A consumer brand wants a small foldable camera quadcopter to sell and give away under its own name, made for it under contract. The users are first-time pilots. They carry it in a coat pocket or bag, open it by hand without tools, and fly it indoors or in a calm garden while watching the picture on a phone.

The arms must stay open in flight and on landing, and stay folded in the bag. One button on the aircraft wakes and stops it. Lights show the pilot where the tail is. The camera is aimed by hand before take-off and must keep its angle. The battery comes out without tools and is charged on a USB lead. The handset and the phone application are separate products, and both work at 2.4 GHz. The brand prints its mark on top, where nothing may interrupt it.

The maker is a contract toy and electronics firm with its own tool room, plastics shop, finishing and assembly lines. It has regular suppliers of machined, formed, cast and powder-metal parts, rubber, foam, circuit boards, motors, cells and radio modules.

| Target or limit | Value |
|---|---|
| Yearly volume | 100,000 |
| Flying mass with battery | 90 g |
| Folded size, propellers on | at most 145 x 80 x 50 mm |
| Flight time | 10 minutes |
| Supply | one 3.7 V lithium cell |
| Electrical power in hover | about 11 W |
| Picture | 720p, live |
| Reach, control and picture | 50 m in the open |
| Camera aim | level to at least 50° down |
| Clear print area on top | at least 20 x 20 mm |
| Fall onto a hard floor | 1 m, still able to fly |
| Safety | EN IEC 62115, including a blocked propeller |

**Design reasoning**

**Ten minutes from one cell**

Ten minutes at 11 W takes 1.8 Wh. A pouch cell of 20 x 50 x 9 mm holds 800 mAh at 3.7 V, or 2.96 Wh. That is 16 minutes of steady hover, which leaves a reserve for climbing and ageing.

My mass estimate is four arms at 8.3 g, mouldings and screws 34 g, boards 5 g, camera 4 g and battery 23 g. This gives 99 g, above the target, so I size the lift for 0.97 N. Before release, at least 9 g must come out of the walls of body and arms. How thin these can go has to be worked out, and it costs strength in a fall.

**Large propellers, small motors**

Hover power falls as the propellers grow. At 97 mm each disc has 7,390 mm². Lifting 0.24 N takes an ideal 0.9 W per rotor, or 3.6 W in all. With about a third of the electrical power reaching the air, that is 11 W.

Direct-driven 60 mm propellers need 97/60 times as much, about 18 W. Saving a fifth in gear losses brings this to 14 W, which empties the cell in under 13 minutes and leaves little reserve.

A 7 x 16 mm coreless motor gives about 0.8 mN·m at 1.5 A. The large propeller needs about 2 mN·m in hover and 3.4 at full throttle, so it needs gears. A 7-tooth pinion and a 36-tooth crown gear give 5.14 to 1, or 4.1 mN·m before losses. Less a fifth for the gears, that is 3.3, just short of 3.4, so the current at full throttle has to be worked out again. At 9,900 rpm each rotor lifts an estimated 0.44 N. Four lift 1.76 N, 1.8 times the weight, and less as the cell sags.

An upright motor makes a pod of at least 16 + 4.2 + 2.2 = 22.4 mm. I lay the motor along the arm and let the crown gear turn the corner. The pod is then 16 mm high with its collar.

**Four arms that must miss each other**

The rotors stand 110 mm apart across and 100 mm apart lengthwise, so front and rear blades clear each other by 3.2 mm. The tips pass about 2 mm over the canopy.

If all four arms fold level, the folded rotors on each flank stand 20 mm apart with their blades at one height. The blades are 14.7 mm wide and must then lie side by side, which takes the folded width from 70 to about 100 mm.

Instead, the front arms swing 94° backward on upright pivots. The rear arms turn 180° downward about slanted, level hinges and hang upside down. Their propellers lie under the front ones and end 4.5 mm above the ground. The price is an order: rear arms fold first and open last.

**Holding the arms open**

At a front arm the motor's reaction of 3.4 mN·m tries to fold it, and 5° of fold uses up nearly all of the blade gap. A leaf spring's tooth drops off the end of a cam on the root. Its 62° flank should hold about 3 N at the pod; times 36 mm this is 108 mN·m, some thirty times the reaction. The flank keeps the leaf lifted by 0.2 mm, so it presses the arm to its stop without play. The tooth's other flank, at 30°, keeps the arm folded; whether its force is enough in a bag has to be worked out.

Lift helps at the rear. 0.44 N on a 23.5 mm lever presses the arm against a pad under the hinge cap. The same spring must hold it against landing shocks, whose size isn't worked out yet.

The leaf is acetal, 1.6 mm thick and 9.5 mm from fulcrum to tooth. As a plain strip it strains about 2% while the tooth passes and 0.5% at rest. ABS would run close to yield and creep.

**One rotor between two bushes**

A 2 mm steel shaft runs in two oiled bronze bushes. The crown gear lies above the pinion, so lift and tooth force both press its hub against the upper bush, and the mesh is set for that position. A shoulder on the shaft stops the gear's press and leaves 0.2 mm of end float. When someone pushes on the propeller, the shoulder lands on the lower bush.

The propeller slides over two flats and is kept by an M1 screw. It is polypropylene, which bends at a touch where a stiffer plastic would chip.

**Filling the body**

The battery case slides in from the tail and forms the lower tail itself. The video module sits ahead of it, over six belly vents for its 0.9 W; how warm it runs has to be tested. The flight board lies above the battery, under the one button, which wakes and stops the aircraft. Two white lamps light the tail windows; how far they show needs a trial outdoors. The camera hangs in the nose. The estimated centre of mass is within 2 mm of the middle of the rotors.

Two barbs hold the battery, hooked 0.8 mm behind a ledge. Bending their tongue by 5° lifts them 1.1 mm, and a rib in the case stops it soon after. The pack charges outside the aircraft on a USB lead, whose plug and charging circuit are still to be designed.

The camera's drum turns on two rubber-ringed trunnions, squeezed by 20%. A pin in a slot ends the tilt at level and at 60° down.

**Shells that close the joints**

Rear journals and camera trunnions lie in seats open to the top of the lower body, and the upper body closes them. Front arms turn between a pin of the upper body and their own stub in the lower one. Lift puts 0.44 x 36 / 9.7 = 1.6 N on each. No loose hinge pins are needed.

At 100,000 a year the shells, arms and covers are injection moulded in ABS, with walls of about 1.1 mm and 1° of draft. The deck is a separate moulding because it alone is painted. The shaft is cold headed, and the bushes are pressed and sintered. The pinion is PA6 against an acetal crown.

**Current, wires and aerials**

Full throttle takes 4 x 1.5 A plus 0.3 A for video and lamps. The cell's 15C rating allows 12 A, and its connector 10 A. A blocked motor would draw 7 A, so the controller reads a shunt at each motor and stops all four above 2.8 A. That stop depends on firmware: should it hang, the 7 A would flow on. So each motor also has its own resettable fuse on the flight board. It carries 2 A when cool, a third more than full throttle needs, and trips above 4 A. At about 0.05 ohm each, the four take 0.1 W in hover. Whether they carry 1.5 A in a warm body, and trip at 7 A before anything overheats, has to be tested.

Motor leads leave a front arm close to its pivot and a rear arm through its hollow journal, so folding hardly pulls them. The receiver's aerial runs under the canopy and the video aerial in the belly cover, with the boards between them.

**Assembly and service**

1. Press pinions, gears and bushes home, and close each arm with two screws.
2. Lay video module, camera and arms into the lower body. Screw down the flight board and plug in the motors and module.
3. Fit the upper body, with its springs, lamps and windows, by four screws. Plug in the lamps through its hatch.
4. Fix the canopy from below, so its top stays clear. Cement the deck, then add belly cover, propellers and battery.

The body screws can be reached through the deck's holes. Two canopy screws are reached through the empty battery bay.

**Check against the brief**

| Target | Verdict |
|---|---|
| 100,000 a year | Met by the choice of processes |
| 90 g | Missed: about 99 g estimated |
| Folded size | Met: about 130 x 70 x 45 mm |
| 10 minutes | To be tested; 16 minutes of hover calculated |
| 3.7 V | Met |
| 11 W in hover | To be tested; 11 W calculated |
| 720p | Met by the bought camera and module |
| 50 m reach | To be tested |
| 50° camera aim | Met: 60° in the hand, and about 56° on a flat floor, where the lens barrel touches; holding friction to be tested |
| 20 x 20 mm print area | Met: about 28 x 50 mm clear ahead of the button |
| 1 m fall | To be tested |
| EN IEC 62115 | Missed until a switch guards each front arm; blocked propeller to be tested |

Two weak spots stay open:
- A hard crash on a pod can break an arm. The 1 m fall must not, so the strength of the arm's root has to be calculated.
- The gears have a contact ratio of only about 1.1. Tolerances could take it below 1, so the tooth depth must be checked at their limits.

One more weak spot could hurt someone, so I don't accept it. It must be put right before release:
- A front arm that is not fully open brings its blades close to the rear ones. A switch at each front arm's stop must keep the motors from starting until the arm is fully open. Its seat in the nose and the way of its leads to the flight board have to be worked out; 5° on the stop's 5.2 mm lever is only 0.5 mm, so the point at which it switches has to be tested.

The model doesn't have two changes yet: its walls still carry the surplus 9 g, and it has no front-arm switches.

design.py (build123d, millimetres) builds the pieces and their assembly, and ends with product, the parts list, where each made piece names the folder of its shop programs. Its other words: bodies: what moves as one, the first standing still; joins: how the copies of a body hold; joints: a tree, each at 0 in the pose drawn; after: joints that move first; holds_by: the pair that keeps a setting, or hand, or load; stops: copies that meet at the end of a range; couples: gears, screws, belts and cables; cables: drawn only; order: each copy with the way it comes from, and how far; show: about six seconds of the product at work; comes_out: pulls right out; bends: pressed aside as the other moves; limbs: a latch, tab or flap that bends as part of its piece; yearly: how many are made in a year; spec: the ratings, loads, sizes and flows of such a product; drives: what moves each axis; balances: it walks, flies, swims or balances; tolerances: datums, sizes and fits that matter, by piece. Part 1 of 2:

FILE: design.py
"""Folding toy camera quadcopter: x to its right, y toward the nose, z up, the feet on z = 0."""
import functools
import math

from build123d import *


# ---- Mouldings
WALL = 1.1
DRAFT = 1.0
RIB_DRAFT = 0.6
RIB, TALL_RIB = 1.0, 1.2
GAP = 0.1  # between mouldings that meet at a seam

# ---- Self-tapping screws of 1.4 mm
SCREW_D = 1.4
PILOT_D = 1.1
CLEAR_D = 1.6
WELL_D = 2.9
POST_D = 3.2
BOSS_D = 4.9

# ---- Levels of the body
BELLY_Z = 9
SILL_Z = 18.6  # of the front arm slots
BELT_Z = 19.5  # top of the rounded bottom
ARM_Z = 24.5  # seam of the arms
LID_Z = 29.4  # seam of the body over the arms
RIM_Z = 31.9  # seam of the body along waist and hips
TAIL_Z = 28.3  # seam of the body across the tail
NOSE_Z = 26.6  # lower edge of the canopy round the nose
NOSE_ROOF_Z = NOSE_Z - GAP - WALL  # ceiling of the camera bay
NOSE_Y = 48.3  # where that edge steps up over the front arms
NOTCH_Y = 8.5  # where the canopy's skirt ends
CAP_Y = -39.5  # where the rear hinge caps begin
TAIL_X = 16.5

# ---- Plans of the lower body, right half, nose to tail: (x, y, corner radius)
BELLY_PLAN = [(13.5, 44.5, 2), (19.4, 40, 6), (19.6, 23.6, 2), (14.5, 18.5, 2), (14.5, -16.8, 4), (17, -25.6, 8), (14.4, -47.5, 6), (0, -48.5, 100)]
BELT_PLAN = [(15, 55, 2), (22.8, 45.5, 16), (23.2, 20.5, 2), (15.3, 15.5, 2), (15.3, -16.5, 4), (20, -25.5, 8), (19, -59.8, 8), (0, -62.3, 88)]
LID_PLAN = [(15.8, 59, 2), (23.4, 47, 20), (23.7, 17.3, 2), (15.6, 11.8, 2), (15.6, -16.3, 4), (20.5, -25.4, 8), (19.4, -60.8, 8), (0, -63.4, 90)]
RIM_PLAN = [(16, 59.4, 2), (23.6, 47, 20), (23.9, 16.8, 2), (16.6, 11, 2), (17.6, -13.3, 5), (23.4, -27, 16), (19.6, -61, 8), (0, -63.5, 92)]
FRONT_FOOT = (15.9, 27.4)
REAR_FOOT = (13.3, -34)
FOOT_TOP, FOOT_SOLE = (3.6, 9.4), (2.2, 5.6)  # (width, length)
SLOT_X, SLOT_Y = 18.2, 12  # inner and rear bounds of the front arm slots
STOP_AT, STOP_SLANT = (21.3, 47.25), 32.4  # their front edge lies along the open arm and stops it
BAFFLE_X, BAFFLE_Y = 15.2, (16.5, 31)  # wall behind each slot

# ---- Upper body and deck
CROWN_Z, CROWN_R, CROWN_Y, CROWN_FALL = 36.1, 140, -41, 1.1  # the deck is a barrel that falls toward the nose and ends in a dome
DECK_T = 1.1
DECK_PROUD = 0.2
LID_OUTLINE = [(17.3, NOTCH_Y, 0), (17.9, -13.2, 5), (23.5, -27, 16), (19.7, -61, 8), (0, -63.6, 92)]
DECK_OUTLINE = [(0, -63, 91), (19.1, -60.4, 7.4), (22.85, -27.8, 15.5), (16.3, -10.2, 0.3), (14.1, -27.2, 0.4), (16.6, -31.8, 3),
                (13.9, -54, 4), (8.6, -55.6, 2), (4.3, -48.2, 1.2)]
DECK_HOLES = [(18.1, -26.5), (14.5, -57)]
DECK_RECESS_D, DECK_HEX = 3.8, 2.8  # the body screws pass through
DECK_PEGS = [(18.4, -35), (5, -56)]
PEG_D, PEG_L = 1.5, 1.8
SCREW_SINK = 3.7  # from the deck's face down to the posts of the lower body
CAP_OUTLINE = [(18.6, CAP_Y - GAP, 0), (22.2, CAP_Y - GAP, 0), (28.8, -42.2, 1.5), (28.3, -49.4, 2.5), (21.6, -56.2, 1), (20.2, -58.4, 1.2), (17.6, -57, 0)]
CAP_POCKET = [(20, -41.2, 0.5), (23, -41.5, 0.5), (27, -43.3, 0.5), (26.8, -47.2, 0.5), (23.5, -46.6, 0.5), (20, -43, 0.5)]
CAP_RIDGE = [(17, -44.5, 34.9), (30, -46.5, 32.2)]
CAP_EAVES = [(21, -39, 32), (20, -59, 31)]
CAP_STOP = (26.6, -49.3)  # pad that the open rear arm lies against
BEAD_AT, BEAD_STEPS = (19.5, -57.2), [(2.6, 24.8), (2, 23.4)]  # under the cap's tail: (diameter, z of its lower end)
LUG_OUTLINE = [(16.9, 3, 0), (17.8, -0.4, 4), (20.4, -3.4, 1.5), (20.4, -6.8, 1.5), (18.1, -9.5, 4), (17.2, -13, 0)]
LUG_FOOT, LUG_FOOT_Z = (13, 20.1, -7.6, -2.6), 29
HOOD_X, HOOD_Y = 15.8, 30  # roof over the flight board
VAULT_X, VAULT_Y = 12.8, (-44, 22)
HATCHES = [(11.4, -26, 0), (11, 8, 27.5)]  # its openings: half width, from, to
PLATE_OUTLINE = [(15.8, 9.6, 0), (22.2, 17.4, 1), (21.7, 41, 8), (20.1, 47, 1)]  # over the front arms
STRAP_OUTLINE, STRAP_Z = [(8, 39, 0), (21, 36.6, 2), (21, 43.8, 2), (8, 42, 0)], 32  # on it, from a nose screw to a pivot
WINDOW_X, WINDOW_W, WINDOW_H, WINDOW_Y, WINDOW_TURN = 6.7, 6.2, 3.8, -62.6, 6.5
LAMP_Y, LAMP_Z, LAMP_D, LAMP_LEGS = -55.2, 30.6, 3, 4

# ---- Canopy
CANOPY_TOP = 42.5
CANOPY_FOOT_PLAN = [(0, 62.8, 70), (15.8, 60.2, 7), (23.7, 47.5, 26), (24.7, 16.6, 1.4), (18.4, 8.7, 0.8), (15.7, -20, 200), (11.3, -48.2, 2), (4.7, -40.6, 1.6)]
CANOPY_HEAD_PLAN = [(0, 60, 55), (13.2, 57.6, 7), (20.4, 46, 26), (21.8, 14.4, 1.4), (17.2, 8.7, 0.8), (14.6, -20, 200), (10, -45.6, 1.6), (4.5, -39.4, 1.6)]
CANOPY_ROWS = [(-50, 39.9), (-33.5, 40.7), (-17, 41.2), (-0.5, 41.5), (16, 41.3), (32.5, 40.5), (49, 38.4), (65.5, 33.4)]  # (y, height of the crown)
CANOPY_R = 48
CANOPY_EDGE_R = 0.8
BUTTON_Y, BUTTON_D, BUTTON_NECK, BUTTON_ROOT_Y, BUTTON_SLIT = -14.5, 8, 5.6, -19.8, 0.5
BUTTON_FACE_D, BUTTON_PROUD = 6.6, 0.2
BUTTON_BEND, NECK_T, NECK_L, PLUNGER_Y, PLUNGER_GAP = 3.5, 0.6, 4, -13.5, 0.15
CANOPY_SCREW, CANOPY_SINK = (4.6, -33), 2.2
FRONT_SCREW, FRONT_SCREW_TOP = (8, 40.5), 32.7  # through both body halves into the canopy

# ---- Arms: x runs out along the arm from the rotor axis, y forward on a right arm, z from the seam
ARM_W, ARM_H = 9.4, 9.6
ARM_EDGE_R = 0.5
POD_D = 16.8
POD_STEPS = [(7.4, 5.9), (6.4, 7.4)]  # (radius, height)
POD_H = POD_STEPS[-1][1]
POD_HOLE_R, POD_HOLE_D, POD_HOLE_STEP = 4.75, 1.9, 58
POD_BROW = [(-2, 5.8, 0), (0.6, 7.7, 0), (9, 7.7, 0)]  # where the upper step is as wide as the lower one
POD_WINDOW, POD_RECESS = (3.8, 5.2, -1, 1), (3.5, 5.8, -1.4, 1.4)  # in its underside
COLLAR_D, COLLAR_FOOT_D, COLLAR_H = 4.9, 6.2, 1.2
ARM_SCREW = (-7.4, 4.9)
ARM_BOSS_D, ARM_SCREW_SEAT = 3.4, 3.7
ARM_PEG, PEG_BOSS_D = (-28.8, 2.3), 3.6  # keys the halves together at the root
VENTS_X = (-12, -17, -22)
VENT_L, VENT_W = 6, 1.9
ARM_FOOT = (-15.4, -9.6, 3.1, 4.6, 10.2)  # x from, x to, y from, y to, depth
FRONT_ROTOR, FRONT_SWEEP = (55.1, 47.4), 6
REAR_ROTOR, REAR_SWEEP = (55.6, -52.8), -12.5
FRONT_PIVOT, FRONT_FOLD = (19.5, 40.3), 94
FRONT_ROOT = [(-32.6, ARM_W / 2, 12), (-41.6, -2.6, 3.6), (-37, -8.8, 3.6), (-29, -ARM_W / 2, 12)]
REAR_LENGTH, REAR_SKEW = 30.5, 50.5  # rotor to the hinge axis along the arm; angle between the two
ROOT_R, ROOT_FACE = 4.6, -3.2  # the root is rounded about the hinge axis, and ends this far along it

# ---- Hinges
CORD = 1.0  # the camera's friction rings, NBR
GROOVE_W = 1.3
SQUEEZE = 0.2
PLAY = 0.1  # along an axis
RUN = 0.2  # on the diameter of a moulded bearing
SNUG = 0.1  # on the diameter of an arm's bearing, which a spring keeps to one side
LEAD_IN = 0.3
PIVOT_D, PIVOT_L, PIVOT_CORE_D = 4, 2.6, 1.5  # a front arm turns on a pin of the upper body and on a stub of its own
LOBE_R, LOBE_H = 6.5, 2  # its detent cam
LEAD_WAY, LEAD_WAY_D = 260, 3  # where the motor's leads leave an open front arm
JOURNAL_D, JOURNAL_L, JOURNAL_BORE, ROOT_WALL = 6.6, 4.4, 2.4, 1.8
CAM_D, CAM_L = 7.8, 2.1  # ends a rear journal: its flange, inner bearing and detent cam
BLOCK_W, BLOCK_L = 5.2, 8.5  # half width and length of the rear hinge block

# ---- Detent spring of each arm: x runs from the tooth to the screw, z up from the underside
SPRING_T, SPRING_TIP_W, SPRING_W = 1.6, 4, 7.5
SPRING_NOSE, SPRING_NECK, SPRING_FULCRUM, SPRING_SCREW = -1.9, 3.5, 9.5, 14.5
SPRING_BOSS_H, SPRING_SEAT = 2.4, 1.2
TOOTH_H, TOOTH_R = 1, 0.25
OPEN_FLANK, FOLDED_FLANK = 62, 30  # the steep flank holds the arm open, with about 3 N at the pod
CAM_GAP, PRELOAD = 0.15, 0.2  # under the straight spring; how far the notch's flank keeps it lifted

# ---- Rotor drive
MOTOR_D, MOTOR_L, MOTOR_X, MOTOR_SHAFT_D, MOTOR_SHAFT_L = 7, 16, -8.6, 0.8, 4.2  # 0716 coreless motor
CRADLES_X = (-8.9, -14.5, -19.5)
MODULE, PINION_TEETH, CROWN_TEETH, PINION_SHIFT, PRESSURE_ANGLE, BACKLASH = 0.3, 7, 36, 0.3, 20, 0.14
RATIO = CROWN_TEETH / PINION_TEETH
PINION_L, PINION_SEAT, PINION_TIP_R, PINION_ROOT_R = 3.1, 2.6, 1.4, 0.7  # its bore is blind, and stops the press
# Lift holds the gear's hub on the upper bush, where the contact ratio is 1.1; at rest the gear lies on the pinion.
CROWN_IN, CROWN_OUT, CROWN_TIPS_Z, CROWN_ROOT_Z, CROWN_T = 5.2, 6, (0.95, 0.88), 1.6, 0.9
GEAR_HUB_D = 3.8
SHAFT_D, SHAFT_FROM, SHAFT_TO, SHAFT_CHAMFER = 2, -6, 16.5, 0.15
SHOULDER_D, SHOULDER_T = 2.8, 0.8  # stops the gear's press, and lands on the lower bush when the propeller is pushed down
FLATS, FLATS_FROM, SLIP = 1.6, 8.6, 0.08  # the propeller slides on over two flats
GEAR_KNURL = (-2, 2)
SHAFT_THREAD, SHAFT_PITCH, SHAFT_PILOT, SHAFT_PILOT_L = 1, 0.25, 0.9, 2.45
BUSH_D, BUSH_BORE, BUSH_L, BUSH_Z = 5.2, 2.05, 2.3, 4
BUSH_CHAMFER, BUSH_LAND = 0.15, 0.15
END_FLOAT = 0.2  # of the rotor between its bushes
SHOULDER_Z = END_FLOAT - BUSH_Z + SHOULDER_T
PRESS = 0.06  # on a knurl
MOTOR_CRUSH, BUSH_CRUSH, CRUSH_W = 0.1, 0.08, 0.4  # on ribs
PINION_BORE = 0.75  # on the motor's knurled shaft
GEAR_BORE_BAND = [-0.032, 0.032]  # of pinion and crown gear, so that both are always tight
PROP_SCREW_L = 3

# ---- Propeller: z from the arm's seam; rows (radius, leading y, trailing y, leading z, trailing z)
PROP_R = 48.5
BLADE_ROWS = [(0, 3.5, -3.5, 17.2, 17.2), (4.1, 3.8, -4.6, 18, 15.9), (8.2, 4.7, -7.2, 18.7, 14.1), (12.3, 5.1, -9, 19, 13.4), (16.4, 5.2, -9.5, 19, 13.6),
              (20.5, 5, -9, 19, 14.2), (24.6, 4.8, -8, 19, 14.9), (28.7, 4.5, -6.8, 19, 15.6), (32.8, 4.3, -5.8, 19, 16.2), (36.9, 4.1, -4.9, 19, 16.7),
              (41, 3.9, -4.2, 19, 17.1), (45.1, 3.7, -3.6, 19, 17.4), (49.2, 3.5, -3.1, 19, 17.6)]
BLADE_T, BLADE_EDGE, CAMBER, TIP_R = 0.9, 0.6, 0.055, 2
HUB_L, HUB_W, HUB_FOOT, HUB_Z, HUB_TOP = 12.4, 6.6, 14.8, 19.3, 20
STEM_D, STEM_Z, HUB_HOLE_D = 4.6, 9, 2.6
PROP_ANGLES = {"front left": 42, "front right": 149.6, "rear left": 97.4, "rear right": 78.8}  # from +x

# ---- Camera: about its tilt axis
CAMERA_AT = (0, 52.3, 13.5)
DRUM_R, DRUM_X = 8, 14.3
FACE_X, FACE_Y, FACE_Z = 7.2, 8.8, 7.4
BARREL_D, BARREL_Y, LENS_D, GLASS_Y = 11, 13, 7, 11.6
TRUNNION_L, TRUNNION_RING = 2.6, 3
CAMERA_SCREW_X = 9.7
SENSOR_W, SENSOR_Y, LEAD_W = 8, (3, 7), 5.6
BAY_X, BAY_Y = 14.5, 43.6
EAR_X, EAR_W = 18.6, 6.8
TILT, TILT_PIN_D, TILT_RIB_L = 60, 2.2, 5.5

# ---- Belly, battery and boards
COVER_X, COVER_Y, COVER_Z = 13.7, (0.5, 43), 5.6
COVER_SEAT = COVER_Z + 1.8
COVER_SCREWS = [(10.6, 13.5), (10.9, 31)]
WIFI, WIFI_Z, WIFI_T, WIFI_SCREW = (11.5, 15.6, 37.4), 14.5, 0.8, (6.8, 17.9)  # the video module: (half width, from, to)
WIFI_WELL = (-7.5, 7.5, 20.8, 34.4)  # lets the air from the cover's vents up to it
PACK_X, PACK_Y, PACK_Z, PACK_SEAM, PACK_WALL = 11.3, 8, (14, 28.1), 26.3, 0.95
PACK_R, PACK_CHAMFER = 2.5, 1.2  # lead its nose into the mouth
GRIP_X, GRIP_STEPS = 5, [(-61.85, 21), (-61.6, 19.6), (-61.3, 18.2)]  # the finger grip on its end: (y, z) of each step
CELL = (20, 50, 9)
CELL_Y = 0.9
CELL_Z = PACK_Z[0] + PACK_WALL + 0.8  # on two rails, clear of the catch
CATCH_Y, CATCH_L, CATCH_W, CATCH_H, CATCH_RAMP, CATCH_BEND = -54, 13, 13, 0.9, 24, 5  # its barbs hook behind an upright ledge at the mouth
CATCH_STOP_Y, CATCH_LIFT = -53, 1.15  # a rib of the lid stops the catch before it yields or reaches the cell
THUMB_X, THUMB_Y = 4.5, -45  # notch in the belly
PULL_Y, PULL_Z = -52.4, 10.8  # the rib on the catch that the thumb presses in and draws back
PIN_PITCH, PIN_W, PIN_Y, PIN_Z, SOCKET_L = 3.96, 1.1, 9.8, 24.1, 5.6
PIN_POINT, FUNNEL_W, FUNNEL_L = 0.3, 2.5, 0.7
POLES = [Pos(side * PIN_PITCH / 2, 0, 0) for side in (-1, 1)]
BOARD_X, BOARD_Y, BOARD_R, BOARD_T = 13, 22, 2, 0.8
BOARD_HOLE_D, PIN_HOLE_D = 1.6, 1.7
PAD_W, PAD_T, PAD_R = 5, 3, 0.8
BOARD_SCREW = COVER_SCREWS[0]
BOARD_TOP = LID_Z + BOARD_T
RAIL_X, RESTS_Y = 7.6, (-14, 2)  # rails under the battery, ribs under the flight board
GUIDE_Y, GUIDE_Z, FENCE_Y, FENCE_Z = -54.5, 17, -44, 27.5  # the battery's side rails; their high rear ends keep the motor leads off it
HOLD_DOWN_Y = (-62, -27)
SWITCH_H = 2.05
BAROMETER, AERIAL = (-8.5, 4), (11.3, 9.4)
MOTOR_PLUG_X, PLUG_PITCH, PLUG_Y, PLUG_H = 8.4, 1.2, 19, 1.55  # Molex Pico-EZmate: surface-mounted, plugged from above
PLUG_Z = BOARD_TOP + 0.9
LAMP_LEAD = 1.25
FUSE, FUSE_AT = (3.2, 4.5, 1), (5.8, 13)  # a motor's fuse, and its place in each quarter of the board


# ---------------------------------------------------------------- Shapes that many pieces use

def polar(r, angle):
    return Vector(r * math.cos(math.radians(angle)), r * math.sin(math.radians(angle)))


def tan(angle):
    return math.tan(math.radians(angle))


def whole(half):
    """An outline from its right half."""
    return [*half, *((-x, y, r) for x, y, r in reversed(half) if x)]


def rect(x0, x1, y0, y1, r=0):
    return [(x0, y0, r), (x1, y0, r), (x1, y1, r), (x0, y1, r)]


def pair(*shapes):
    """Features of the right side with their twins on the left."""
    return [twin for shape in shapes for twin in (shape, shape.mirror(Plane.YZ))]


def outline(corners, z=0, inset=0):
    """A level wire through corners (x, y, radius), moved inward by inset."""
    points = [Vector(x, y, z) for x, y, _ in corners]
    hand = math.copysign(1, sum(a.cross(b).Z for a, b in zip(points, points[1:] + points[:1])))
    turns = []
    for k, point in enumerate(points):
        come, go = (point - points[k - 1]).normalized(), (points[(k + 1) % len(points)] - point).normalized()
        bend = math.atan2(come.cross(go).Z, come.dot(go))
        inward = Vector(-come.Y - go.Y, come.X + go.X).normalized() * hand
        point += inward * (inset / math.cos(bend / 2))
        convex = math.copysign(1, bend * hand)
        r = max(corners[k][2] - inset * convex, 0.2) if corners[k][2] else 0
        reach = r * abs(math.tan(bend / 2))
        turns.append((point - come * reach, point + inward * (convex * r * (1 / math.cos(bend / 2) - 1)), point + go * reach, r))
    edges = []
    for k, (start, middle, end, r) in enumerate(turns):
        edges += [Edge.make_three_point_arc(start, middle, end)] if r else []
        edges.append(Edge.make_line(end, turns[(k + 1) % len(turns)][0]))
    return Wire(edges)


def prism(corners, z0, z1, draft=0, inset=0):
    """The outline at z0, drawn in by the draft on its way to z1."""
    if not draft:
        return Solid.extrude(Face(outline(corners, z0, inset)), (0, 0, z1 - z0))
    return Solid.make_loft([outline(corners, z0, inset), outline(corners, z1, inset + abs(z1 - z0) * tan(draft))], ruled=True)


def brick(x0, x1, y0, y1, z0, z1):
    return prism(rect(x0, x1, y0, y1), z0, z1)


def post(at, d, z0, z1, draft=0):
    """A round post or hole, d across at z0 and drawn in by the draft on its way to z1."""
    plane, high = Plane((at[0], at[1], z0), x_dir=(1, 0, 0), z_dir=(0, 0, z1 - z0)), abs(z1 - z0)
    return Solid.make_cone(d / 2, d / 2 - high * tan(draft), high, plane) if draft else Solid.make_cylinder(d / 2, high, plane)


def turned(profile, axis=Axis.Z):
    """A profile (radius, place along the axis, corner radius) revolved about X, Y or Z."""
    radial = Vector(0, 0, -1) if not axis.direction.Z else Vector(-1, 0, 0)
    plane = Plane((0, 0, 0), x_dir=radial, z_dir=radial.cross(axis.direction))
    return Solid.revolve(plane * Face(outline([(*p, 0)[:3] for p in profile])), 360, axis)


def along_x(corners, x0, x1):
    """An outline (y, z, radius) drawn out along x."""
    return Plane.YZ * prism(corners, x0, x1)


def along_y(corners, y0, y1):
    """An outline (x, z, radius) drawn out along y."""
    return Plane.XZ * prism(corners, -y0, -y1)


def seat_d(ring):
    """The bore that squeezes a friction ring of that size."""
    return ring + 2 * CORD * (1 - SQUEEZE)


def u_slot(d, x0, x1, high):
    """A seat about X for a journal that is laid in from above."""
    wide = d / 2 + high * tan(RIB_DRAFT)
    edges = [Edge.make_three_point_arc((x0, -d / 2, 0), (x0, 0, -d / 2), (x0, d / 2, 0)),
             *Wire.make_polygon([(x0, d / 2, 0), (x0, wide, high), (x0, -wide, high), (x0, -d / 2, 0)], close=False).edges()]
    return Solid.extrude(Face(Wire(edges)), (x1 - x0, 0, 0))


def keeper(d, x0, x1, high):
    """The tongue that comes down into such a seat and closes it."""
    tongue = prism(rect(x0, x1, -d / 2 + GAP, d / 2 - GAP), high, d / 3, RIB_DRAFT)
    return tongue - turned(rect(0, d / 2, x0 - 1, x1 + 1), Axis.X)


def arm_place(rotor, sweep, side=1):
    return Location((side * rotor[0], rotor[1], ARM_Z), (0, 0, sweep if side > 0 else 180 - sweep))


REAR_AXIS = Location((-REAR_LENGTH, 0, 0), (0, 0, REAR_SKEW))  # in the arm: x along the hinge
REAR_HINGE = arm_place(REAR_ROTOR, REAR_SWEEP) * REAR_AXIS
PIVOT_IN_ARM = tuple((arm_place(FRONT_ROTOR, FRONT_SWEEP).inverse() * Pos(*FRONT_PIVOT)).position)[:2]
BLOCK_FACE = ROOT_FACE - 2 * PLAY
JOURNAL_END = BLOCK_FACE - JOURNAL_L - PLAY
CAM_END = JOURNAL_END - CAM_L


def spring_place(front, side=1):
    """The tooth lies across the top of the arm's cam, and the leaf points away from the way that the cam turns to fold."""
    if front:
        (x, y, z), turn = (FRONT_PIVOT[0] - LOBE_R - GAP, FRONT_PIVOT[1], ARM_Z + LOBE_H), -90
    else:
        (x, y, z), turn = (REAR_HINGE * Pos(CAM_END, 0, CAM_D / 2)).position, REAR_SWEEP + REAR_SKEW + 90
    return Location((side * x, y, z + CAM_GAP), (0, 0, turn if side > 0 else 180 - turn))


def spring_plan():
    end = SPRING_SCREW + BOSS_D / 2 + GAP
    half = [(SPRING_NOSE, SPRING_TIP_W / 2, 0.3), (SPRING_NECK, SPRING_TIP_W / 2, 3), (SPRING_FULCRUM - 0.5, SPRING_W / 2, 1), (SPRING_FULCRUM + 2, SPRING_W / 2, 1), (end, 2.4, 1.2)]
    return [*half, *((x, -y, r) for x, y, r in reversed(half))]


def spring_room(front, high):
    """What a body half leaves free for a detent spring and its lift."""
    return spring_place(front) * prism(spring_plan(), -0.25, high, inset=-0.25)


# ---------------------------------------------------------------- Skin of the body

@functools.cache
def hull(inset=0):
    """The lower body's skin, or the room inside it: a rounded bottom, leaning flanks and a flare under the deck."""
    first, last, rows = 12, 82, []
    for k in range(7):
        angle = math.radians(first + (last - first) * k / 6)
        out = (math.sin(angle) - math.sin(math.radians(first))) / (math.sin(math.radians(last)) - math.sin(math.radians(first)))
        up = (math.cos(math.radians(first)) - math.cos(angle)) / (math.cos(math.radians(first)) - math.cos(math.radians(last)))
        plan = [tuple(a + (b - a) * out for a, b in zip(low, high)) for low, high in zip(BELLY_PLAN, BELT_PLAN)]
        rows.append(outline(whole(plan), BELLY_Z + inset + (BELT_Z - BELLY_Z - inset) * up, inset * (0.7 + 0.3 * out)))
    flanks = [rows[-1], outline(whole(LID_PLAN), LID_Z + inset / 2, inset), outline(whole(RIM_PLAN), RIM_Z + inset / 2, inset)]
    bottom, sides = Solid.make_loft(rows).faces().sort_by(Axis.Z)[:-1], Solid.make_loft(flanks, ruled=True).faces().sort_by(Axis.Z)[1:]
    return Solid(Shell([*bottom, *sides])).fix()


@functools.cache
def crown(below=0):
    """All that lies under the deck's face, or under a face so much lower."""
    r, centre = CROWN_R - below, Vector(0, CROWN_Y, CROWN_Z - CROWN_R)
    edges = [Edge.make_three_point_arc((0, -r, 0), (0, -r * math.sqrt(0.5), -r * math.sqrt(0.5)), (0, 0, -r)),
             *Wire.make_polygon([(0, 0, -r), (0, 120, -r), (0, 120, 0), (0, -r, 0)], close=False).edges()]
    return Solid.revolve(Face(Wire(edges)), 360, Axis.Y).rotate(Axis.X, -CROWN_FALL).translate(centre)


def crown_z(x, y):
    return round(crown().find_intersection_points(Axis((x, y, 50), (0, 0, -1)))[0][0].Z, 1)


@functools.cache
def canopy_crown(below=0):
    """All that lies under the canopy's top, or under a face so much lower."""
    half, sections = 28, []
    for y, top in CANOPY_ROWS:
        edge = top - CANOPY_R + math.sqrt((CANOPY_R - below) ** 2 - half ** 2)
        sections.append(Wire([Edge.make_three_point_arc((-half, y, edge), (0, y, top - below), (half, y, edge)),
                              *Wire.make_polygon([(half, y, edge), (half, y, 15), (-half, y, 15), (-half, y, edge)], close=False).edges()]))
    return Solid.make_loft(sections)


@functools.cache
def canopy_form(inset=0):
    """The canopy as a solid, or the room inside it."""
    sides = Solid.make_loft([outline(whole(CANOPY_FOOT_PLAN), NOSE_Z - 1, inset), outline(whole(CANOPY_HEAD_PLAN), CANOPY_TOP, inset)], ruled=True)
    form = (sides & canopy_crown(inset)).solid()
    return form if inset else form.fillet(CANOPY_EDGE_R, form.faces().sort_by(Axis.Z)[-1].edges())


def canopy_z(x, y):
    return canopy_crown().find_intersection_points(Axis((x, y, 50), (0, 0, -1)))[0][0].Z


# ---------------------------------------------------------------- Body

def camera_bay(grow=0):
    return prism(rect(-BAY_X - 0.1, BAY_X + 0.1, BAY_Y - 0.1, 70, 0.6), 5, 35, RIB_DRAFT, -grow)


def hinge_block():
    """The rear hinge block on the right corner."""
    back, side, low = BLOCK_FACE - BLOCK_L, -BLOCK_W, BELT_Z - ARM_Z + 0.2
    chin = along_x([(side - 1, 9, 0), (side - 1, -1.2, 0), (side + 2.4, low, 2), (12, low, 0), (12, 9, 0)], back - 1, 0)
    return REAR_HINGE * (prism(rect(back, BLOCK_FACE, side, BLOCK_W, 1.1), LID_Z - ARM_Z, low - 1, DRAFT) & chin).solid()


def lower_body_openings():
    """What is cut down from the rim: the steps of the seam, the arm slots, the seats, room for the detents and the battery's mouth."""
    mouth = PACK_X + 0.15
    slot = [(SLOT_X, SLOT_Y, 0), (30, SLOT_Y, 0), *((x, STOP_AT[1] + (x - STOP_AT[0]) * tan(STOP_SLANT), 0) for x in (30, SLOT_X))]
    return [brick(-30, 30, NOTCH_Y - GAP, 70, LID_Z, 40), brick(-30, 30, NOSE_Y - 2.5, 70, NOSE_Z - GAP, 40),
            brick(-30, 30, -70, CAP_Y, LID_Z, 40), brick(-TAIL_X, TAIL_X, -70, -59.5, TAIL_Z, 40),
            prism(rect(-mouth, mouth, -70, -55), PACK_Z[0] - GAP, 35, -RIB_DRAFT),
            prism(rect(-THUMB_X, THUMB_X, -70, THUMB_Y, 2), BELLY_Z - 1, PACK_Z[0] + 1, -DRAFT),  # for the thumb
            prism(rect(-3, 3, BAY_Y - 2, BAY_Y + 1), BELLY_Z + 2, 35, -DRAFT),
            *pair(prism(slot, SILL_Z, 35, -DRAFT),
                  Pos(*CAMERA_AT) * (u_slot(seat_d(TRUNNION_RING), BAY_X - 1, 20, 20) & prism(rect(0, DRUM_X + TRUNNION_L + 0.15, -9, 9), -3, 20, -RIB_DRAFT)).solid(),
                  REAR_HINGE * u_slot(JOURNAL_D + SNUG, JOURNAL_END - 0.2, ROOT_FACE + 0.5, 9), REAR_HINGE * u_slot(2 * ROOT_R + 0.6, BLOCK_FACE + 0.02, 2, 9),
                  REAR_HINGE * u_slot(CAM_D + SNUG, CAM_END - 0.3, JOURNAL_END + PLAY, 9), REAR_HINGE * u_slot(LEAD_WAY_D, CAM_END - 2.5, CAM_END, 9),
                  prism(rect(FRONT_PIVOT[0] - LOBE_R - 0.3, SLOT_X - 1, FRONT_PIVOT[1], STOP_AT[1] - 0.9), ARM_Z - 0.3, 35, -DRAFT), spring_room(True, 9), spring_room(False, 9))]


@functools.cache
def lower_body_skin():
    ear = Pos(*CAMERA_AT) * (u_slot(EAR_W, BAY_X - 1, EAR_X + 1, NOSE_Z - CAMERA_AT[2]) & prism(rect(0, EAR_X, -EAR_W / 2 - 0.4, EAR_W / 2 + 0.4, 2), 15, -5, RIB_DRAFT)).solid()
    lug_foot = prism(rect(*LUG_FOOT, 2.4), RIM_Z, LUG_FOOT_Z, 18)
    return hull().fuse(*pair(ear, hinge_block(), lug_foot, *(post(BEAD_AT, d, LID_Z, z, 1.5) for d, z in BEAD_STEPS))) - camera_bay()


def foot(x, y):
    sections = [outline(rect(x - wide / 2, x + wide / 2, y - long / 2, y + long / 2, 0.4 * wide), z) for (wide, long), z in ((FOOT_SOLE, 0), (FOOT_TOP, BELLY_Z + 0.8))]
    return Solid.make_loft(sections, ruled=True)


def lower_body_wells():
    """Holes that enter from below. A driver reaches the canopy's screws through the floor and the empty battery bay."""
    return [prism(rect(*WIFI_WELL, 1), BELLY_Z - 1, BELLY_Z + WALL + 0.5),
            *pair(post(FRONT_SCREW, WELL_D + 0.4, BELLY_Z - 1, LID_Z - 1.2, RIB_DRAFT), post(FRONT_SCREW, CLEAR_D, LID_Z - 2, LID_Z + 1),
                  post(CANOPY_SCREW, WELL_D + 0.4, BELLY_Z - 1, BELLY_Z + WALL + 0.5), *(post(at, PILOT_D, BELLY_Z - 1, BELLY_Z + 4.5) for at in COVER_SCREWS))]


def battery_rails():
    """Rails under and beside the battery from the mouth on, its front stop and the ledge of its catch."""
    top, side = PACK_Z[0] - GAP / 2, PACK_X + 0.15
    guide = prism(rect(side, side + WALL, GUIDE_Y, PACK_Y, 0.4), FENCE_Z, BELLY_Z, -RIB_DRAFT) - brick(0, 20, FENCE_Y, PACK_Y + 1, GUIDE_Z, 40)
    return [prism(rect(RAIL_X, RAIL_X + RIB, -60, PACK_Y + 1), top, BELLY_Z, -RIB_DRAFT), guide,
            prism(rect(RAIL_X, RAIL_X + RIB, PACK_Y + 0.05, PACK_Y + 3.3), GUIDE_Z + 1, BELLY_Z, -RIB_DRAFT),
            brick(THUMB_X - 1, RAIL_X + RIB / 2, -60, CATCH_Y - 0.15, BELLY_Z, PACK_Z[0] - GAP)]


@functools.cache
def make_lower_body():
    inside, post_tops = hull(WALL / 2), [crown_z(*at) - SCREW_SINK for at in DECK_HOLES]
    with BuildPart() as body:
        add(lower_body_skin())
        add(pair(foot(*FRONT_FOOT), foot(*REAR_FOOT)))
        add(hull(WALL) - camera_bay(WALL + 0.05), mode=Mode.SUBTRACT)
        # rests of the flight board, walls behind the arm slots, ties of the front stops, two bearing walls at each rear hinge
        ribs = [*battery_rails(), *(prism(rect(PACK_X + 0.7, 18, y - TALL_RIB / 2, y + TALL_RIB / 2), LID_Z, BELLY_Z, -RIB_DRAFT) for y in RESTS_Y),
                prism(rect(BAFFLE_X - TALL_RIB, BAFFLE_X, *BAFFLE_Y), LID_Z, BELLY_Z, -RIB_DRAFT),
                prism(rect(BAY_X + WALL / 2, 24, STOP_AT[1], STOP_AT[1] + RIB), NOSE_Z, BELLY_Z, -RIB_DRAFT),
                *(REAR_HINGE * prism(rect(x0, x1, -BLOCK_W + 0.5, reach), LID_Z - ARM_Z, BELLY_Z - ARM_Z, -RIB_DRAFT)
                  for x0, x1, reach in ((JOURNAL_END + 2 * PLAY, BLOCK_FACE - 0.3, BLOCK_W), (CAM_END, CAM_END + RIB, BLOCK_W + 0.9)))]
        # screw posts
        tied = rect(-POST_D / 2, 6, -POST_D / 2, POST_D / 2, POST_D / 2 - 0.05)
        posts = [*(Location((*at, 0), (0, 0, way)) * prism(tied, top, BELLY_Z, -RIB_DRAFT) for at, top, way in zip(DECK_HOLES, post_tops, (20, -55))),
                 post(BOARD_SCREW, POST_D, LID_Z, BELLY_Z, -RIB_DRAFT), *(post(at, POST_D, WIFI_Z, BELLY_Z, -RIB_DRAFT) for at in (COVER_SCREWS[1], WIFI_SCREW)),
                 post(FRONT_SCREW, BOSS_D, LID_Z, BELLY_Z, -RIB_DRAFT)]
        add(pair(*(part for feature in ribs + posts for part in (feature & inside).solids())))
        add(lower_body_openings(), mode=Mode.SUBTRACT)
        add(pair(post(DECK_HOLES[1], POST_D - GAP, LID_Z, post_tops[1])))  # the rear posts rise above the seam to their bosses
        # lower bearings of the front arms
        bore, top = PIVOT_D + SNUG, ARM_Z - ARM_H / 2 - PLAY / 2
        bearing = post(FRONT_PIVOT, bore + 2 * WALL, top, BELLY_Z, -RIB_DRAFT)
        add(pair((bearing & inside).solid(), (bearing & brick(0, 30, 30, 50, SILL_Z - 0.3, top)).solid()))
        add(pair(post(FRONT_PIVOT, bore, top, top - PIVOT_L - 0.2), post(FRONT_PIVOT, bore + 2 * LEAD_IN * tan(30), top, top - 1, 30),
                 (post(FRONT_PIVOT, bore - 0.4, top, BELLY_Z, RIB_DRAFT) & hull(WALL + GAP)).solid()), mode=Mode.SUBTRACT)
        pilots = [(BOARD_SCREW, LID_Z), (WIFI_SCREW, WIFI_Z), *zip(DECK_HOLES, post_tops)]
        add(pair(*(post(at, PILOT_D + 0.06, top, top - 4.7, RIB_DRAFT) for at, top in pilots),
                 *(post(at, BOSS_D + 0.1, top, 40) for at, top in zip(DECK_HOLES, post_tops))), mode=Mode.SUBTRACT)
        add(lower_body_wells(), mode=Mode.SUBTRACT)
    return body.part


def window_place(side):
    return Location((side * WINDOW_X, WINDOW_Y, TAIL_Z), (0, 0, side * WINDOW_TURN))


def window_pane(grow, y0, y1):
    half, top = WINDOW_W / 2 + grow, WINDOW_H + grow
    return along_y([(-half, -10 * grow, 0), (half, -10 * grow, 0), (half - 0.4, top, 0.9), (0.4 - half, top, 0.9)], y0, y1)


def window_notches():
    return [window_place(side) * window_pane(0.05, -1, 1.6) for side in (1, -1)]


def hinge_cap():
    """The roof over a rear hinge: two slopes that meet in a ridge."""
    cap = prism(CAP_OUTLINE, LID_Z, CROWN_Z, 3)
    for eave in CAP_EAVES:
        normal = (Vector(CAP_RIDGE[1]) - Vector(CAP_RIDGE[0])).cross(Vector(eave) - Vector(CAP_RIDGE[0]))
        cap = cap.split(Plane(eave, z_dir=normal * math.copysign(1, normal.Z)), Keep.BOTTOM)
    return cap.fillet(0.5, [edge for edge in cap.edges() if min(v.Z for v in edge.vertices()) > LID_Z + 0.1 and edge.center().X > 19])


def cap_pocket():
    return prism(CAP_POCKET, LID_Z - 1, LID_Z + 1.4, 3)


def lid_form(inset=0):
    """The upper body from the tail to the hood, or the room inside it."""
    rear = prism(whole(LID_OUTLINE), TAIL_Z - 2 * inset, 38, DRAFT, inset)
    hood = prism(rect(-HOOD_X, HOOD_X, NOTCH_Y - 4, HOOD_Y), LID_Z - 2 * inset, 38, DRAFT, inset)
    return (rear.fuse(hood) & crown(DECK_T + inset if inset else DECK_PROUD)).solid()


def lid_vault():
    """Between the deck's legs the roof is cored out to one wall."""
    return (prism(rect(-VAULT_X, VAULT_X, *VAULT_Y, 1), LID_Z + 2, 38) & crown(DECK_PROUD + WALL)).solid()


def lid_seam():
    """What the lower body fills below the upper body's skirt."""
    return [brick(-30, 30, CAP_Y - GAP, NOTCH_Y, 20, RIM_Z), brick(-30, 30, -59.5 - GAP, 0, 20, LID_Z), *pair(brick(TAIL_X - GAP, 30, -70, -50, 20, LID_Z))]


def upper_body_wells():
    """Holes that enter from above."""
    return [*(prism(rect(-half, half, *ends, 1.5), RIM_Z - 0.5, 40) for half, *ends in HATCHES),
            *pair(*(post(at, WELL_D, crown_z(*at) - SCREW_SINK + 0.9, 40) for at in DECK_HOLES),
                  *(post(at, CLEAR_D, crown_z(*at) - SCREW_SINK, 40) for at in DECK_HOLES),
                  *(post(at, PEG_D + RUN, crown_z(*at) - 3, 40) for at in DECK_PEGS),
                  post(CANOPY_SCREW, CLEAR_D, crown_z(*CANOPY_SCREW) - CANOPY_SINK, 40), post(FRONT_SCREW, CLEAR_D, LID_Z, 40, -RIB_DRAFT),
                  post(FRONT_PIVOT, PIVOT_CORE_D, STRAP_Z, LID_Z - PIVOT_L + WALL, RIB_DRAFT))]


def spring_post(front, d, draft=0):
    x, y, z = (spring_place(front) * Pos(SPRING_SCREW, 0, SPRING_BOSS_H)).position
    return post((x, y), d, z, 40, draft)


def spring_seat(front):
    """The fulcrum with two cheeks and the screw post of a detent spring, up into the roof."""
    at, half = spring_place(front), SPRING_W / 2 + GAP / 2
    fulcrum = prism(rect(SPRING_FULCRUM, SPRING_FULCRUM + WALL, -half - RIB, half + RIB), 0.6, (LID_Z + WALL / 2 if front else 38) - at.position.Z, -RIB_DRAFT)
    seat = [at * (fulcrum - brick(0, 20, -half, half, 0, SPRING_T)), spring_post(front, POST_D, -RIB_DRAFT)]
    return [(feature & crown(DECK_PROUD + WALL / 2)).solid() for feature in seat]

@functools.cache
def make_upper_body():
    under = crown(DECK_PROUD + WALL / 2)
    roof_z, riser_y, brow_y = NOSE_ROOF_Z, PLATE_OUTLINE[-1][1] - WALL, 59.6
    with BuildPart() as body:
        add(lid_form())
        add([prism(whole(PLATE_OUTLINE), LID_Z, LID_Z + WALL), *pair(post(FRONT_SCREW, POST_D + 0.6, LID_Z + WALL, FRONT_SCREW_TOP, DRAFT))])
        # pivot pins of the front arms on their straps
        pin = turned([(0, 0), (PIVOT_D / 2, 0), (PIVOT_D / 2, LEAD_IN - PIVOT_L), (PIVOT_D / 2 - LEAD_IN, -PIVOT_L), (0, -PIVOT_L)])
        add(pair(prism(STRAP_OUTLINE, LID_Z + WALL, STRAP_Z, 3), Pos(*FRONT_PIVOT, LID_Z) * pin))
        add([lid_form(WALL), lid_vault(), *lid_seam()], mode=Mode.SUBTRACT)
        add(pair(hinge_cap(), (prism(CAP_OUTLINE, LID_Z, CROWN_Z, -DRAFT) & lid_form()).solid(), prism(LUG_OUTLINE, RIM_Z, RIM_Z + 1.3, 12)))
        add(pair(cap_pocket()), mode=Mode.SUBTRACT)
        # riser, roof and brow of the camera bay
        add([along_x([(riser_y, roof_z, 0), (riser_y + WALL + 0.15, roof_z, 0), (riser_y + WALL, LID_Z + 0.5, 0), (riser_y - 0.15, LID_Z + 0.5, 0)], 0.4 - BAY_X, BAY_X - 0.4),
             prism(whole([(BAY_X - 0.4, riser_y, 0), (BAY_X - 0.4, brow_y - 1.4, 2), (0, brow_y + 0.9, 60)]), roof_z, roof_z + WALL)])
        add(prism(whole([(BAY_X - 0.4, brow_y - 2.4, 0), (BAY_X - 0.4, brow_y - 1.4, 0), (0, brow_y + 0.6, 60)]), roof_z, roof_z - 2)
            - prism(whole([(BAY_X, 50, 0), (BAY_X, brow_y - 2.45, 0), (0, brow_y - 0.4, 60)]), 20, 30))
        # the camera's stop pin on its rib, and tongues that close the seats of the camera and the rear arms
        drum_top, pin = CAMERA_AT[2] + DRUM_R, TILT_PIN_D / 2 + 0.05
        add([post(CAMERA_AT, TILT_PIN_D, drum_top - 1, drum_top + 1),
             prism(rect(-pin, pin, CAMERA_AT[1] - TILT_RIB_L / 2, CAMERA_AT[1] + TILT_RIB_L / 2, 1), drum_top + 0.3, roof_z, -DRAFT)])
        seat = seat_d(TRUNNION_RING)
        add(pair(Pos(*CAMERA_AT) * keeper(seat, BAY_X + 0.15, DRUM_X + TRUNNION_L + 0.25, roof_z - CAMERA_AT[2]),
                 brick(BAY_X - 1, DRUM_X + TRUNNION_L + 0.25, CAMERA_AT[1] - seat / 2, CAMERA_AT[1] + seat / 2, roof_z, roof_z + WALL),
                 REAR_HINGE * keeper(JOURNAL_D + SNUG, JOURNAL_END + 2 * PLAY, BLOCK_FACE, LID_Z - ARM_Z),
                 (REAR_HINGE * prism(rect(JOURNAL_END + 2 * PLAY, BLOCK_FACE, -JOURNAL_D / 2, JOURNAL_D / 2), LID_Z - ARM_Z, 12, -DRAFT) & lid_form(WALL / 2)).solid()))
        # stops of the rear arms, and room and seats for the detent springs
        add(pair(post(CAP_STOP, 1.8, ARM_Z + ARM_H / 2, LID_Z + 0.3)))
        add(pair(spring_room(False, SPRING_T + 1.1)), mode=Mode.SUBTRACT)
        add(pair(*spring_seat(front=True), *spring_seat(front=False)))
        # screw bosses, lamp holders and the rib that holds the battery down
        bosses = [*(post(at, BOSS_D - 0.1, crown_z(*at) - SCREW_SINK, 38, -DRAFT) for at in DECK_HOLES),
                  post(CANOPY_SCREW, POST_D + 0.4, crown_z(*CANOPY_SCREW) - CANOPY_SINK, 38),
                  prism(rect(WINDOW_X - 2.5, WINDOW_X + 2.5, LAMP_Y - 2.4, LAMP_Y - 1.1), LAMP_Z - 0.9, 38, -DRAFT)]
        add(pair(*((boss & under).solid() for boss in bosses)))
        add((prism(rect(-RIB / 2, RIB / 2, *HOLD_DOWN_Y), TAIL_Z, 38, -RIB_DRAFT) & under).solid())
        add((prism(rect(-PAD_W / 2, PAD_W / 2, -PAD_W / 2, PAD_W / 2, PAD_R), BOARD_TOP + PAD_T, 38, -DRAFT).translate((*BAROMETER, 0)) & under).solid())  # seat of the barometer's pad
        add(pair(Pos(WINDOW_X, LAMP_Y, LAMP_Z) * Rot(180, 0, 0) * Rot(0, 0, 90) * u_slot(LAMP_D + 0.06, 0, 3, 2)), mode=Mode.SUBTRACT)
        add(prism(whole(DECK_OUTLINE), 30, 40, inset=-0.05) - crown(DECK_T), mode=Mode.SUBTRACT)
        add([*window_notches(), *upper_body_wells(), *pair(spring_post(True, PILOT_D), spring_post(False, PILOT_D))], mode=Mode.SUBTRACT)
    return body.part


def deck_holes():
    holes = []
    for x, y in DECK_HOLES:
        top = crown_z(x, y)
        hexagon = [(*tuple(polar(DECK_HEX / math.sqrt(3), 30 + 60 * k) + Vector(x, y))[:2], 0) for k in range(6)]
        holes += pair(prism(hexagon, top - 2, top + 1).fuse(post((x, y), DECK_RECESS_D + 0.2, top + 0.4, top - 0.5, 5)))
    return holes


@functools.cache
def make_deck():
    with BuildPart() as deck:
        add((prism(whole(DECK_OUTLINE), 30, 40, inset=GAP) & crown()).solid())
        add(crown(DECK_T), mode=Mode.SUBTRACT)
        add(pair(*(post(at, PEG_D, crown_z(*at) - DECK_T - PEG_L, crown_z(*at) - DECK_T / 2) for at in DECK_PEGS)))
        add(deck_holes(), mode=Mode.SUBTRACT)
    return deck.part


def canopy_edge():
    """What is cut from below to give the canopy's lower edge."""
    return [brick(-30, 30, -60, 70, 20, NOSE_Z), prism(rect(-30, 30, -60, NOSE_Y), NOSE_Z - 1, LID_Z + 0.2, DRAFT),
            (prism(rect(-30, 30, -60, NOTCH_Y + 0.2), LID_Z, 40, DRAFT) & crown(DECK_PROUD - 0.03)).solid()]


def button_slit():
    def tongue(grow):
        return post((0, BUTTON_Y), BUTTON_D + 2 * grow - BUTTON_SLIT, 38.5, 43).fuse(
            brick(-BUTTON_NECK / 2 - grow, BUTTON_NECK / 2 + grow, BUTTON_ROOT_Y - (0 if grow else 1), BUTTON_Y, 38.5, 43))
    return tongue(BUTTON_SLIT) - tongue(0)


@functools.cache
def make_canopy():
    under = canopy_crown(WALL / 2)
    feet = [(FRONT_SCREW, FRONT_SCREW_TOP), (CANOPY_SCREW, crown_z(CANOPY_SCREW[0] - POST_D / 2, CANOPY_SCREW[1]) - DECK_PROUD)]
    with BuildPart() as canopy:
        add(canopy_form())
        add([canopy_form(WALL - 0.05), *canopy_edge()], mode=Mode.SUBTRACT)
        add(button_slit(), mode=Mode.SUBTRACT)
        add((post((0, BUTTON_Y), BUTTON_FACE_D + 0.4, canopy_z(0, BUTTON_Y) - 0.5, 43, 30) & canopy_crown(-BUTTON_PROUD)).solid())
        # the button's thinned neck and its plunger, and screw bosses
        root, rim = BUTTON_NECK / 2 + BUTTON_SLIT / 2, BUTTON_D / 2 - BUTTON_SLIT / 2
        neck = whole([(root, BUTTON_ROOT_Y - 0.2, 0), (root, BUTTON_ROOT_Y + NECK_L - 1.2, 0), (rim, BUTTON_ROOT_Y + NECK_L, 0)])
        add((prism(neck, CROWN_Z, CANOPY_TOP) & canopy_crown(NECK_T)).solid(), mode=Mode.SUBTRACT)
        add(pair(*((post(at, POST_D - 0.2, z, 43, -RIB_DRAFT) & under).solid() for at, z in feet)))
        add((post((0, PLUNGER_Y), 1.6, BOARD_TOP + SWITCH_H + PLUNGER_GAP, 43, -DRAFT) & under).solid())
        add(pair(*(post(at, PILOT_D + 0.06, z, canopy_z(*at) - WALL, RIB_DRAFT) for at, z in feet)), mode=Mode.SUBTRACT)
    return canopy.part


@functools.cache
def make_tail_window():
    with BuildPart() as window:
        add(window_pane(0, 0, 1.45))
        add(brick(-WINDOW_W / 2 - 0.6, WINDOW_W / 2 + 0.6, 1.45, 2.2, 0, WINDOW_H))  # flange
    return window.part


def cover_wells():
    return pair(*(post(at, WELL_D, COVER_Z - 1, COVER_SEAT) for at in COVER_SCREWS), *(post(at, CLEAR_D, COVER_Z, BELLY_Z) for at in COVER_SCREWS))


def cover_form(inset=0):
    plan = whole([(COVER_X, COVER_Y[1], 2.5), (COVER_X + 0.6, COVER_Y[0], 2.5)])
    return prism(plan, BELLY_Z + inset, COVER_Z + inset, 8, inset)


@functools.cache
def make_belly_cover():
    with BuildPart() as cover:
        add(cover_form())
        fillet(cover.faces().sort_by(Axis.Z)[0].edges(), 0.9)
        add(cover_form(PACK_WALL), mode=Mode.SUBTRACT)
        bosses = [prism([(x - r, y - r, r - 0.1), (20, y - r, 0), (20, y + r, 0), (x - r, y + r, r - 0.1)], BELLY_Z, COVER_Z) for x, y in COVER_SCREWS for r in [BOSS_D / 2]]
        add(pair(*((boss & cover_form(WALL / 2)).solid() for boss in bosses)))
        add(cover_wells(), mode=Mode.SUBTRACT)
        with BuildSketch(Plane.XY.offset(COVER_Z)):  # vents under the video module
            with Locations((0, (WIFI_WELL[2] + WIFI_WELL[3]) / 2)), GridLocations(0, 3.2, 1, 6):
                SlotOverall(14, 1.8)
        extrude(amount=WALL, mode=Mode.SUBTRACT)
    return cover.part


# ---------------------------------------------------------------- Arms: each half is drawn above the seam, and a lower one is mirrored

def arm_plan(front):
    root = FRONT_ROOT if front else [(-REAR_LENGTH - 9, ARM_W / 2, 0), (-REAR_LENGTH - 9, -ARM_W / 2, 0)]
    return [(0, ARM_W / 2, 0), *root, (0, -ARM_W / 2, 0)]


def rear_root(inset=0):
    """All that can turn under the hinge cap, as far as the slanted hinge face."""
    r, lean, far = ROOT_R - inset, 8, 60
    touch = polar(r, 90 - lean)
    ends = [(0, y, side * z) for side in (1, -1) for y, z in [(touch.X, touch.Y), (touch.X - far, touch.Y + far * tan(lean))][::side]]
    section = Wire([Edge.make_three_point_arc(ends[-1], (0, r, 0), ends[0]), *Wire.make_polygon(ends, close=False).edges()])
    return REAR_AXIS * Pos(ROOT_FACE + inset, 0, 0) * Solid.extrude(Face(section), (far, 0, 0))


@functools.cache
def arm_skin(front):
    with BuildPart() as skin:
        with BuildSketch() as plan:
            add(Face(outline(arm_plan(front))))
            Circle(POD_D / 2)
            with Locations(ARM_SCREW, (ARM_SCREW[0], -ARM_SCREW[1])):
                Circle(ARM_BOSS_D / 2)
            fillet(plan.vertices().filter_by_position(Axis.X, -10, -4), 0.8)
        extrude(amount=ARM_H / 2, taper=DRAFT)
        fillet(skin.faces().sort_by(Axis.Z)[-1].edges(), ARM_EDGE_R)
        if not front:
            add(rear_root(), mode=Mode.INTERSECT)
        (r1, z1), (r2, z2) = POD_STEPS
        add(turned([(0, 4), (r1, 4), (r1 - 0.05, z1, 0.4), (r2, z1), (r2 - 0.05, z2, 0.4), (0, z2)]))
    return skin.part


@functools.cache
def arm_room(front, upper):
    """The pod with the ribbed seat of a bush, the motor's channel with its cradles and end stop, the root's bosses and the way for the leads."""
    (r1, z1), (r2, z2) = POD_STEPS
    high, tail, crest = ARM_H / 2 - WALL, MOTOR_X - MOTOR_L - PLAY, (BUSH_D - BUSH_CRUSH) / 2
    with BuildPart() as room:
        add(prism(arm_plan(front), -1, high, DRAFT, WALL))
        if not front:
            add(rear_root(WALL), mode=Mode.INTERSECT)
        root_wall = post(PIVOT_IN_ARM, 7.4, ARM_H / 2 - PIVOT_L, 9, -DRAFT) if front else REAR_AXIS * prism(rect(ROOT_FACE, ROOT_FACE + ROOT_WALL, -9, 9), -1, 9, -DRAFT)
        (x, y), r = ARM_PEG, PEG_BOSS_D / 2
        add([root_wall, prism(rect(x - r, x + r, y - r, 9, r - 0.05), -1, 9, -RIB_DRAFT)], mode=Mode.SUBTRACT)
        add(brick(MOTOR_X, 1, -5, 5, -2, 5), mode=Mode.SUBTRACT)
        add([prism(rect(x - RIB / 2, x + RIB / 2, -9, 9), -1, 5, -RIB_DRAFT) for x in (*CRADLES_X, tail - 0.55)], mode=Mode.SUBTRACT)
        loose, tight, change = (MOTOR_D + PLAY) / 2, (MOTOR_D - MOTOR_CRUSH) / 2, CRADLES_X[0] - 2  # the cradle beside the screws clamps the motor
        add(turned([(0, tail - 1.5), (2.4, tail - 1.5), (2.4, tail), (loose, tail), (loose, change), (tight, change), (tight, MOTOR_X), (1.8, MOTOR_X), (1.8, -6), (0, -6)], Axis.X))
        add(turned([(0, -1), (POD_D / 2 - WALL, -1), (POD_D / 2 - WALL - 0.06, high - 1), (r1 - WALL, high), (r1 - WALL - 0.05, z1 - WALL), (r2 - WALL, z1 - WALL),
                    (r2 - WALL - 0.05, z2 - WALL), (BUSH_D / 2 + 1.12, z2 - WALL), (BUSH_D / 2 + 1.1, BUSH_Z + 0.2), (crest + 0.2, BUSH_Z + 0.2),
                    (crest, BUSH_Z + 0.5), (crest, BUSH_Z + BUSH_L), (0, BUSH_Z + BUSH_L)]))
        ribs = [Rot(0, 0, angle) * brick(-5, 5, -CRUSH_W / 2, CRUSH_W / 2, 0, 9) for angle in (0, 60, 120)]
        add((post((0, 0), BUSH_D + PLAY, BUSH_Z, BUSH_Z + BUSH_L) - ribs).solids())
        if not front:
            add(REAR_AXIS * turned(rect(0, JOURNAL_BORE / 2, CAM_END - 1, 0), Axis.X))
        elif not upper:
            add(Pos(*PIVOT_IN_ARM) * Rot(0, 0, LEAD_WAY - FRONT_SWEEP) * turned(rect(0, LEAD_WAY_D / 2, 1, 4.8), Axis.X))
        if upper:
            add(post(ARM_PEG, PEG_D + SNUG, -1, high))
    return room.part


def detent_notch(folded):
    """The notch that the tooth of a detent spring drops into, about that tooth. One flank bears, and presses the arm to its stop."""
    side, slope = (-1, tan(FOLDED_FLANK)) if folded else (1, tan(OPEN_FLANK))
    floor, high = -TOOTH_H - 0.05, 1.5
    foot = (floor + TOOTH_H - PRELOAD) / slope
    corners = [(foot + high / slope, floor + high), (foot, floor), (foot - 0.5, floor), (foot - 0.5 - high, floor + high)]
    return along_y([(side * x, z, 0) for x, z in corners], -SPRING_W, SPRING_W)


def journal(upper):
    """The hollow journal of a rear arm with its cam. The upper half has the notch for the open arm, the lower one that for the folded arm."""
    r = JOURNAL_D / 2
    shaft = turned([(0, ROOT_FACE + 0.5), (r + 0.4, ROOT_FACE + 0.5), (r + 0.4, ROOT_FACE), (r, ROOT_FACE, 0.3), (r, JOURNAL_END), (0, JOURNAL_END)], Axis.X)
    cam = turned([(0, JOURNAL_END), (CAM_D / 2, JOURNAL_END), (CAM_D / 2, CAM_END, 0.2), (0, CAM_END)], Axis.X)
    notch = detent_notch(folded=False) if upper else detent_notch(folded=True).mirror(Plane.YZ)
    return REAR_AXIS * shaft.fuse(cam - REAR_HINGE.inverse() * spring_place(front=False) * notch).split(Plane.XY)


def lobe():
    """The cam on the root of a front arm: the tooth drops off one end when the arm is open, and off the other when it is folded."""
    pivot, at = Axis((*FRONT_PIVOT, ARM_Z), (0, 0, 1)), spring_place(front=True)
    sector = Location(pivot.position, (0, 0, 180)) * Solid.make_cylinder(LOBE_R, LOBE_H, angle=FRONT_FOLD)
    notches = [at * detent_notch(folded=False), (at * detent_notch(folded=True)).rotate(pivot, FRONT_FOLD)]
    return arm_place(FRONT_ROTOR, FRONT_SWEEP).inverse() * (sector - notches).solid()


def stub():
    """The pivot under a front arm."""
    r = PIVOT_D / 2
    return Pos(*PIVOT_IN_ARM, ARM_H / 2) * turned([(0, 0), (r, 0), (r, PIVOT_L - LEAD_IN), (r - LEAD_IN, PIVOT_L), (0, PIVOT_L)])


def arm_openings(front, upper):
    """Vents, and the holes of the pod, the pivot and the screws."""
    holes = [prism(rect(x - VENT_W / 2, x + VENT_W / 2, -VENT_L / 2, VENT_L / 2, VENT_W / 2 - 0.02), ARM_H / 2 - WALL - 0.2, ARM_H) for x in VENTS_X]
    if front and upper:
        holes += [post(PIVOT_IN_ARM, PIVOT_D + SNUG, 0, 9), post(PIVOT_IN_ARM, PIVOT_D + SNUG + 2 * LEAD_IN * tan(30), ARM_H / 2, ARM_H / 2 - 1, 30)]
    elif front:
        holes += [post(PIVOT_IN_ARM, PIVOT_CORE_D, 0, 9)]
    if upper:
        holes += [post(tuple(polar(POD_HOLE_R, k * POD_HOLE_STEP)), POD_HOLE_D, POD_H - WALL - 0.2, 9) for k in (-1, 0, 1)]
        return [*holes, post((0, 0), SHAFT_D + 0.5, POD_H - WALL - 0.2, 9)]
    (x, y), r = ARM_SCREW, WELL_D / 2 - 0.03
    recess = prism([(x - r, y - r, r - 0.02), (x + r, y - r, r - 0.02), (x + r, y + 0.2, 0), (x + r + 1, y + 3, 0), (x - r - 2, y + 3, 0), (x - r, y, 0)], ARM_SCREW_SEAT, 9)
    wells = [recess, post(ARM_SCREW, CLEAR_D - 0.1, 0, 9)]
    return [*holes, brick(*POD_WINDOW, POD_H - WALL - 0.2, 9), brick(*POD_RECESS, POD_H - 0.2, 9), *wells, *(well.mirror(Plane.XZ) for well in wells)]
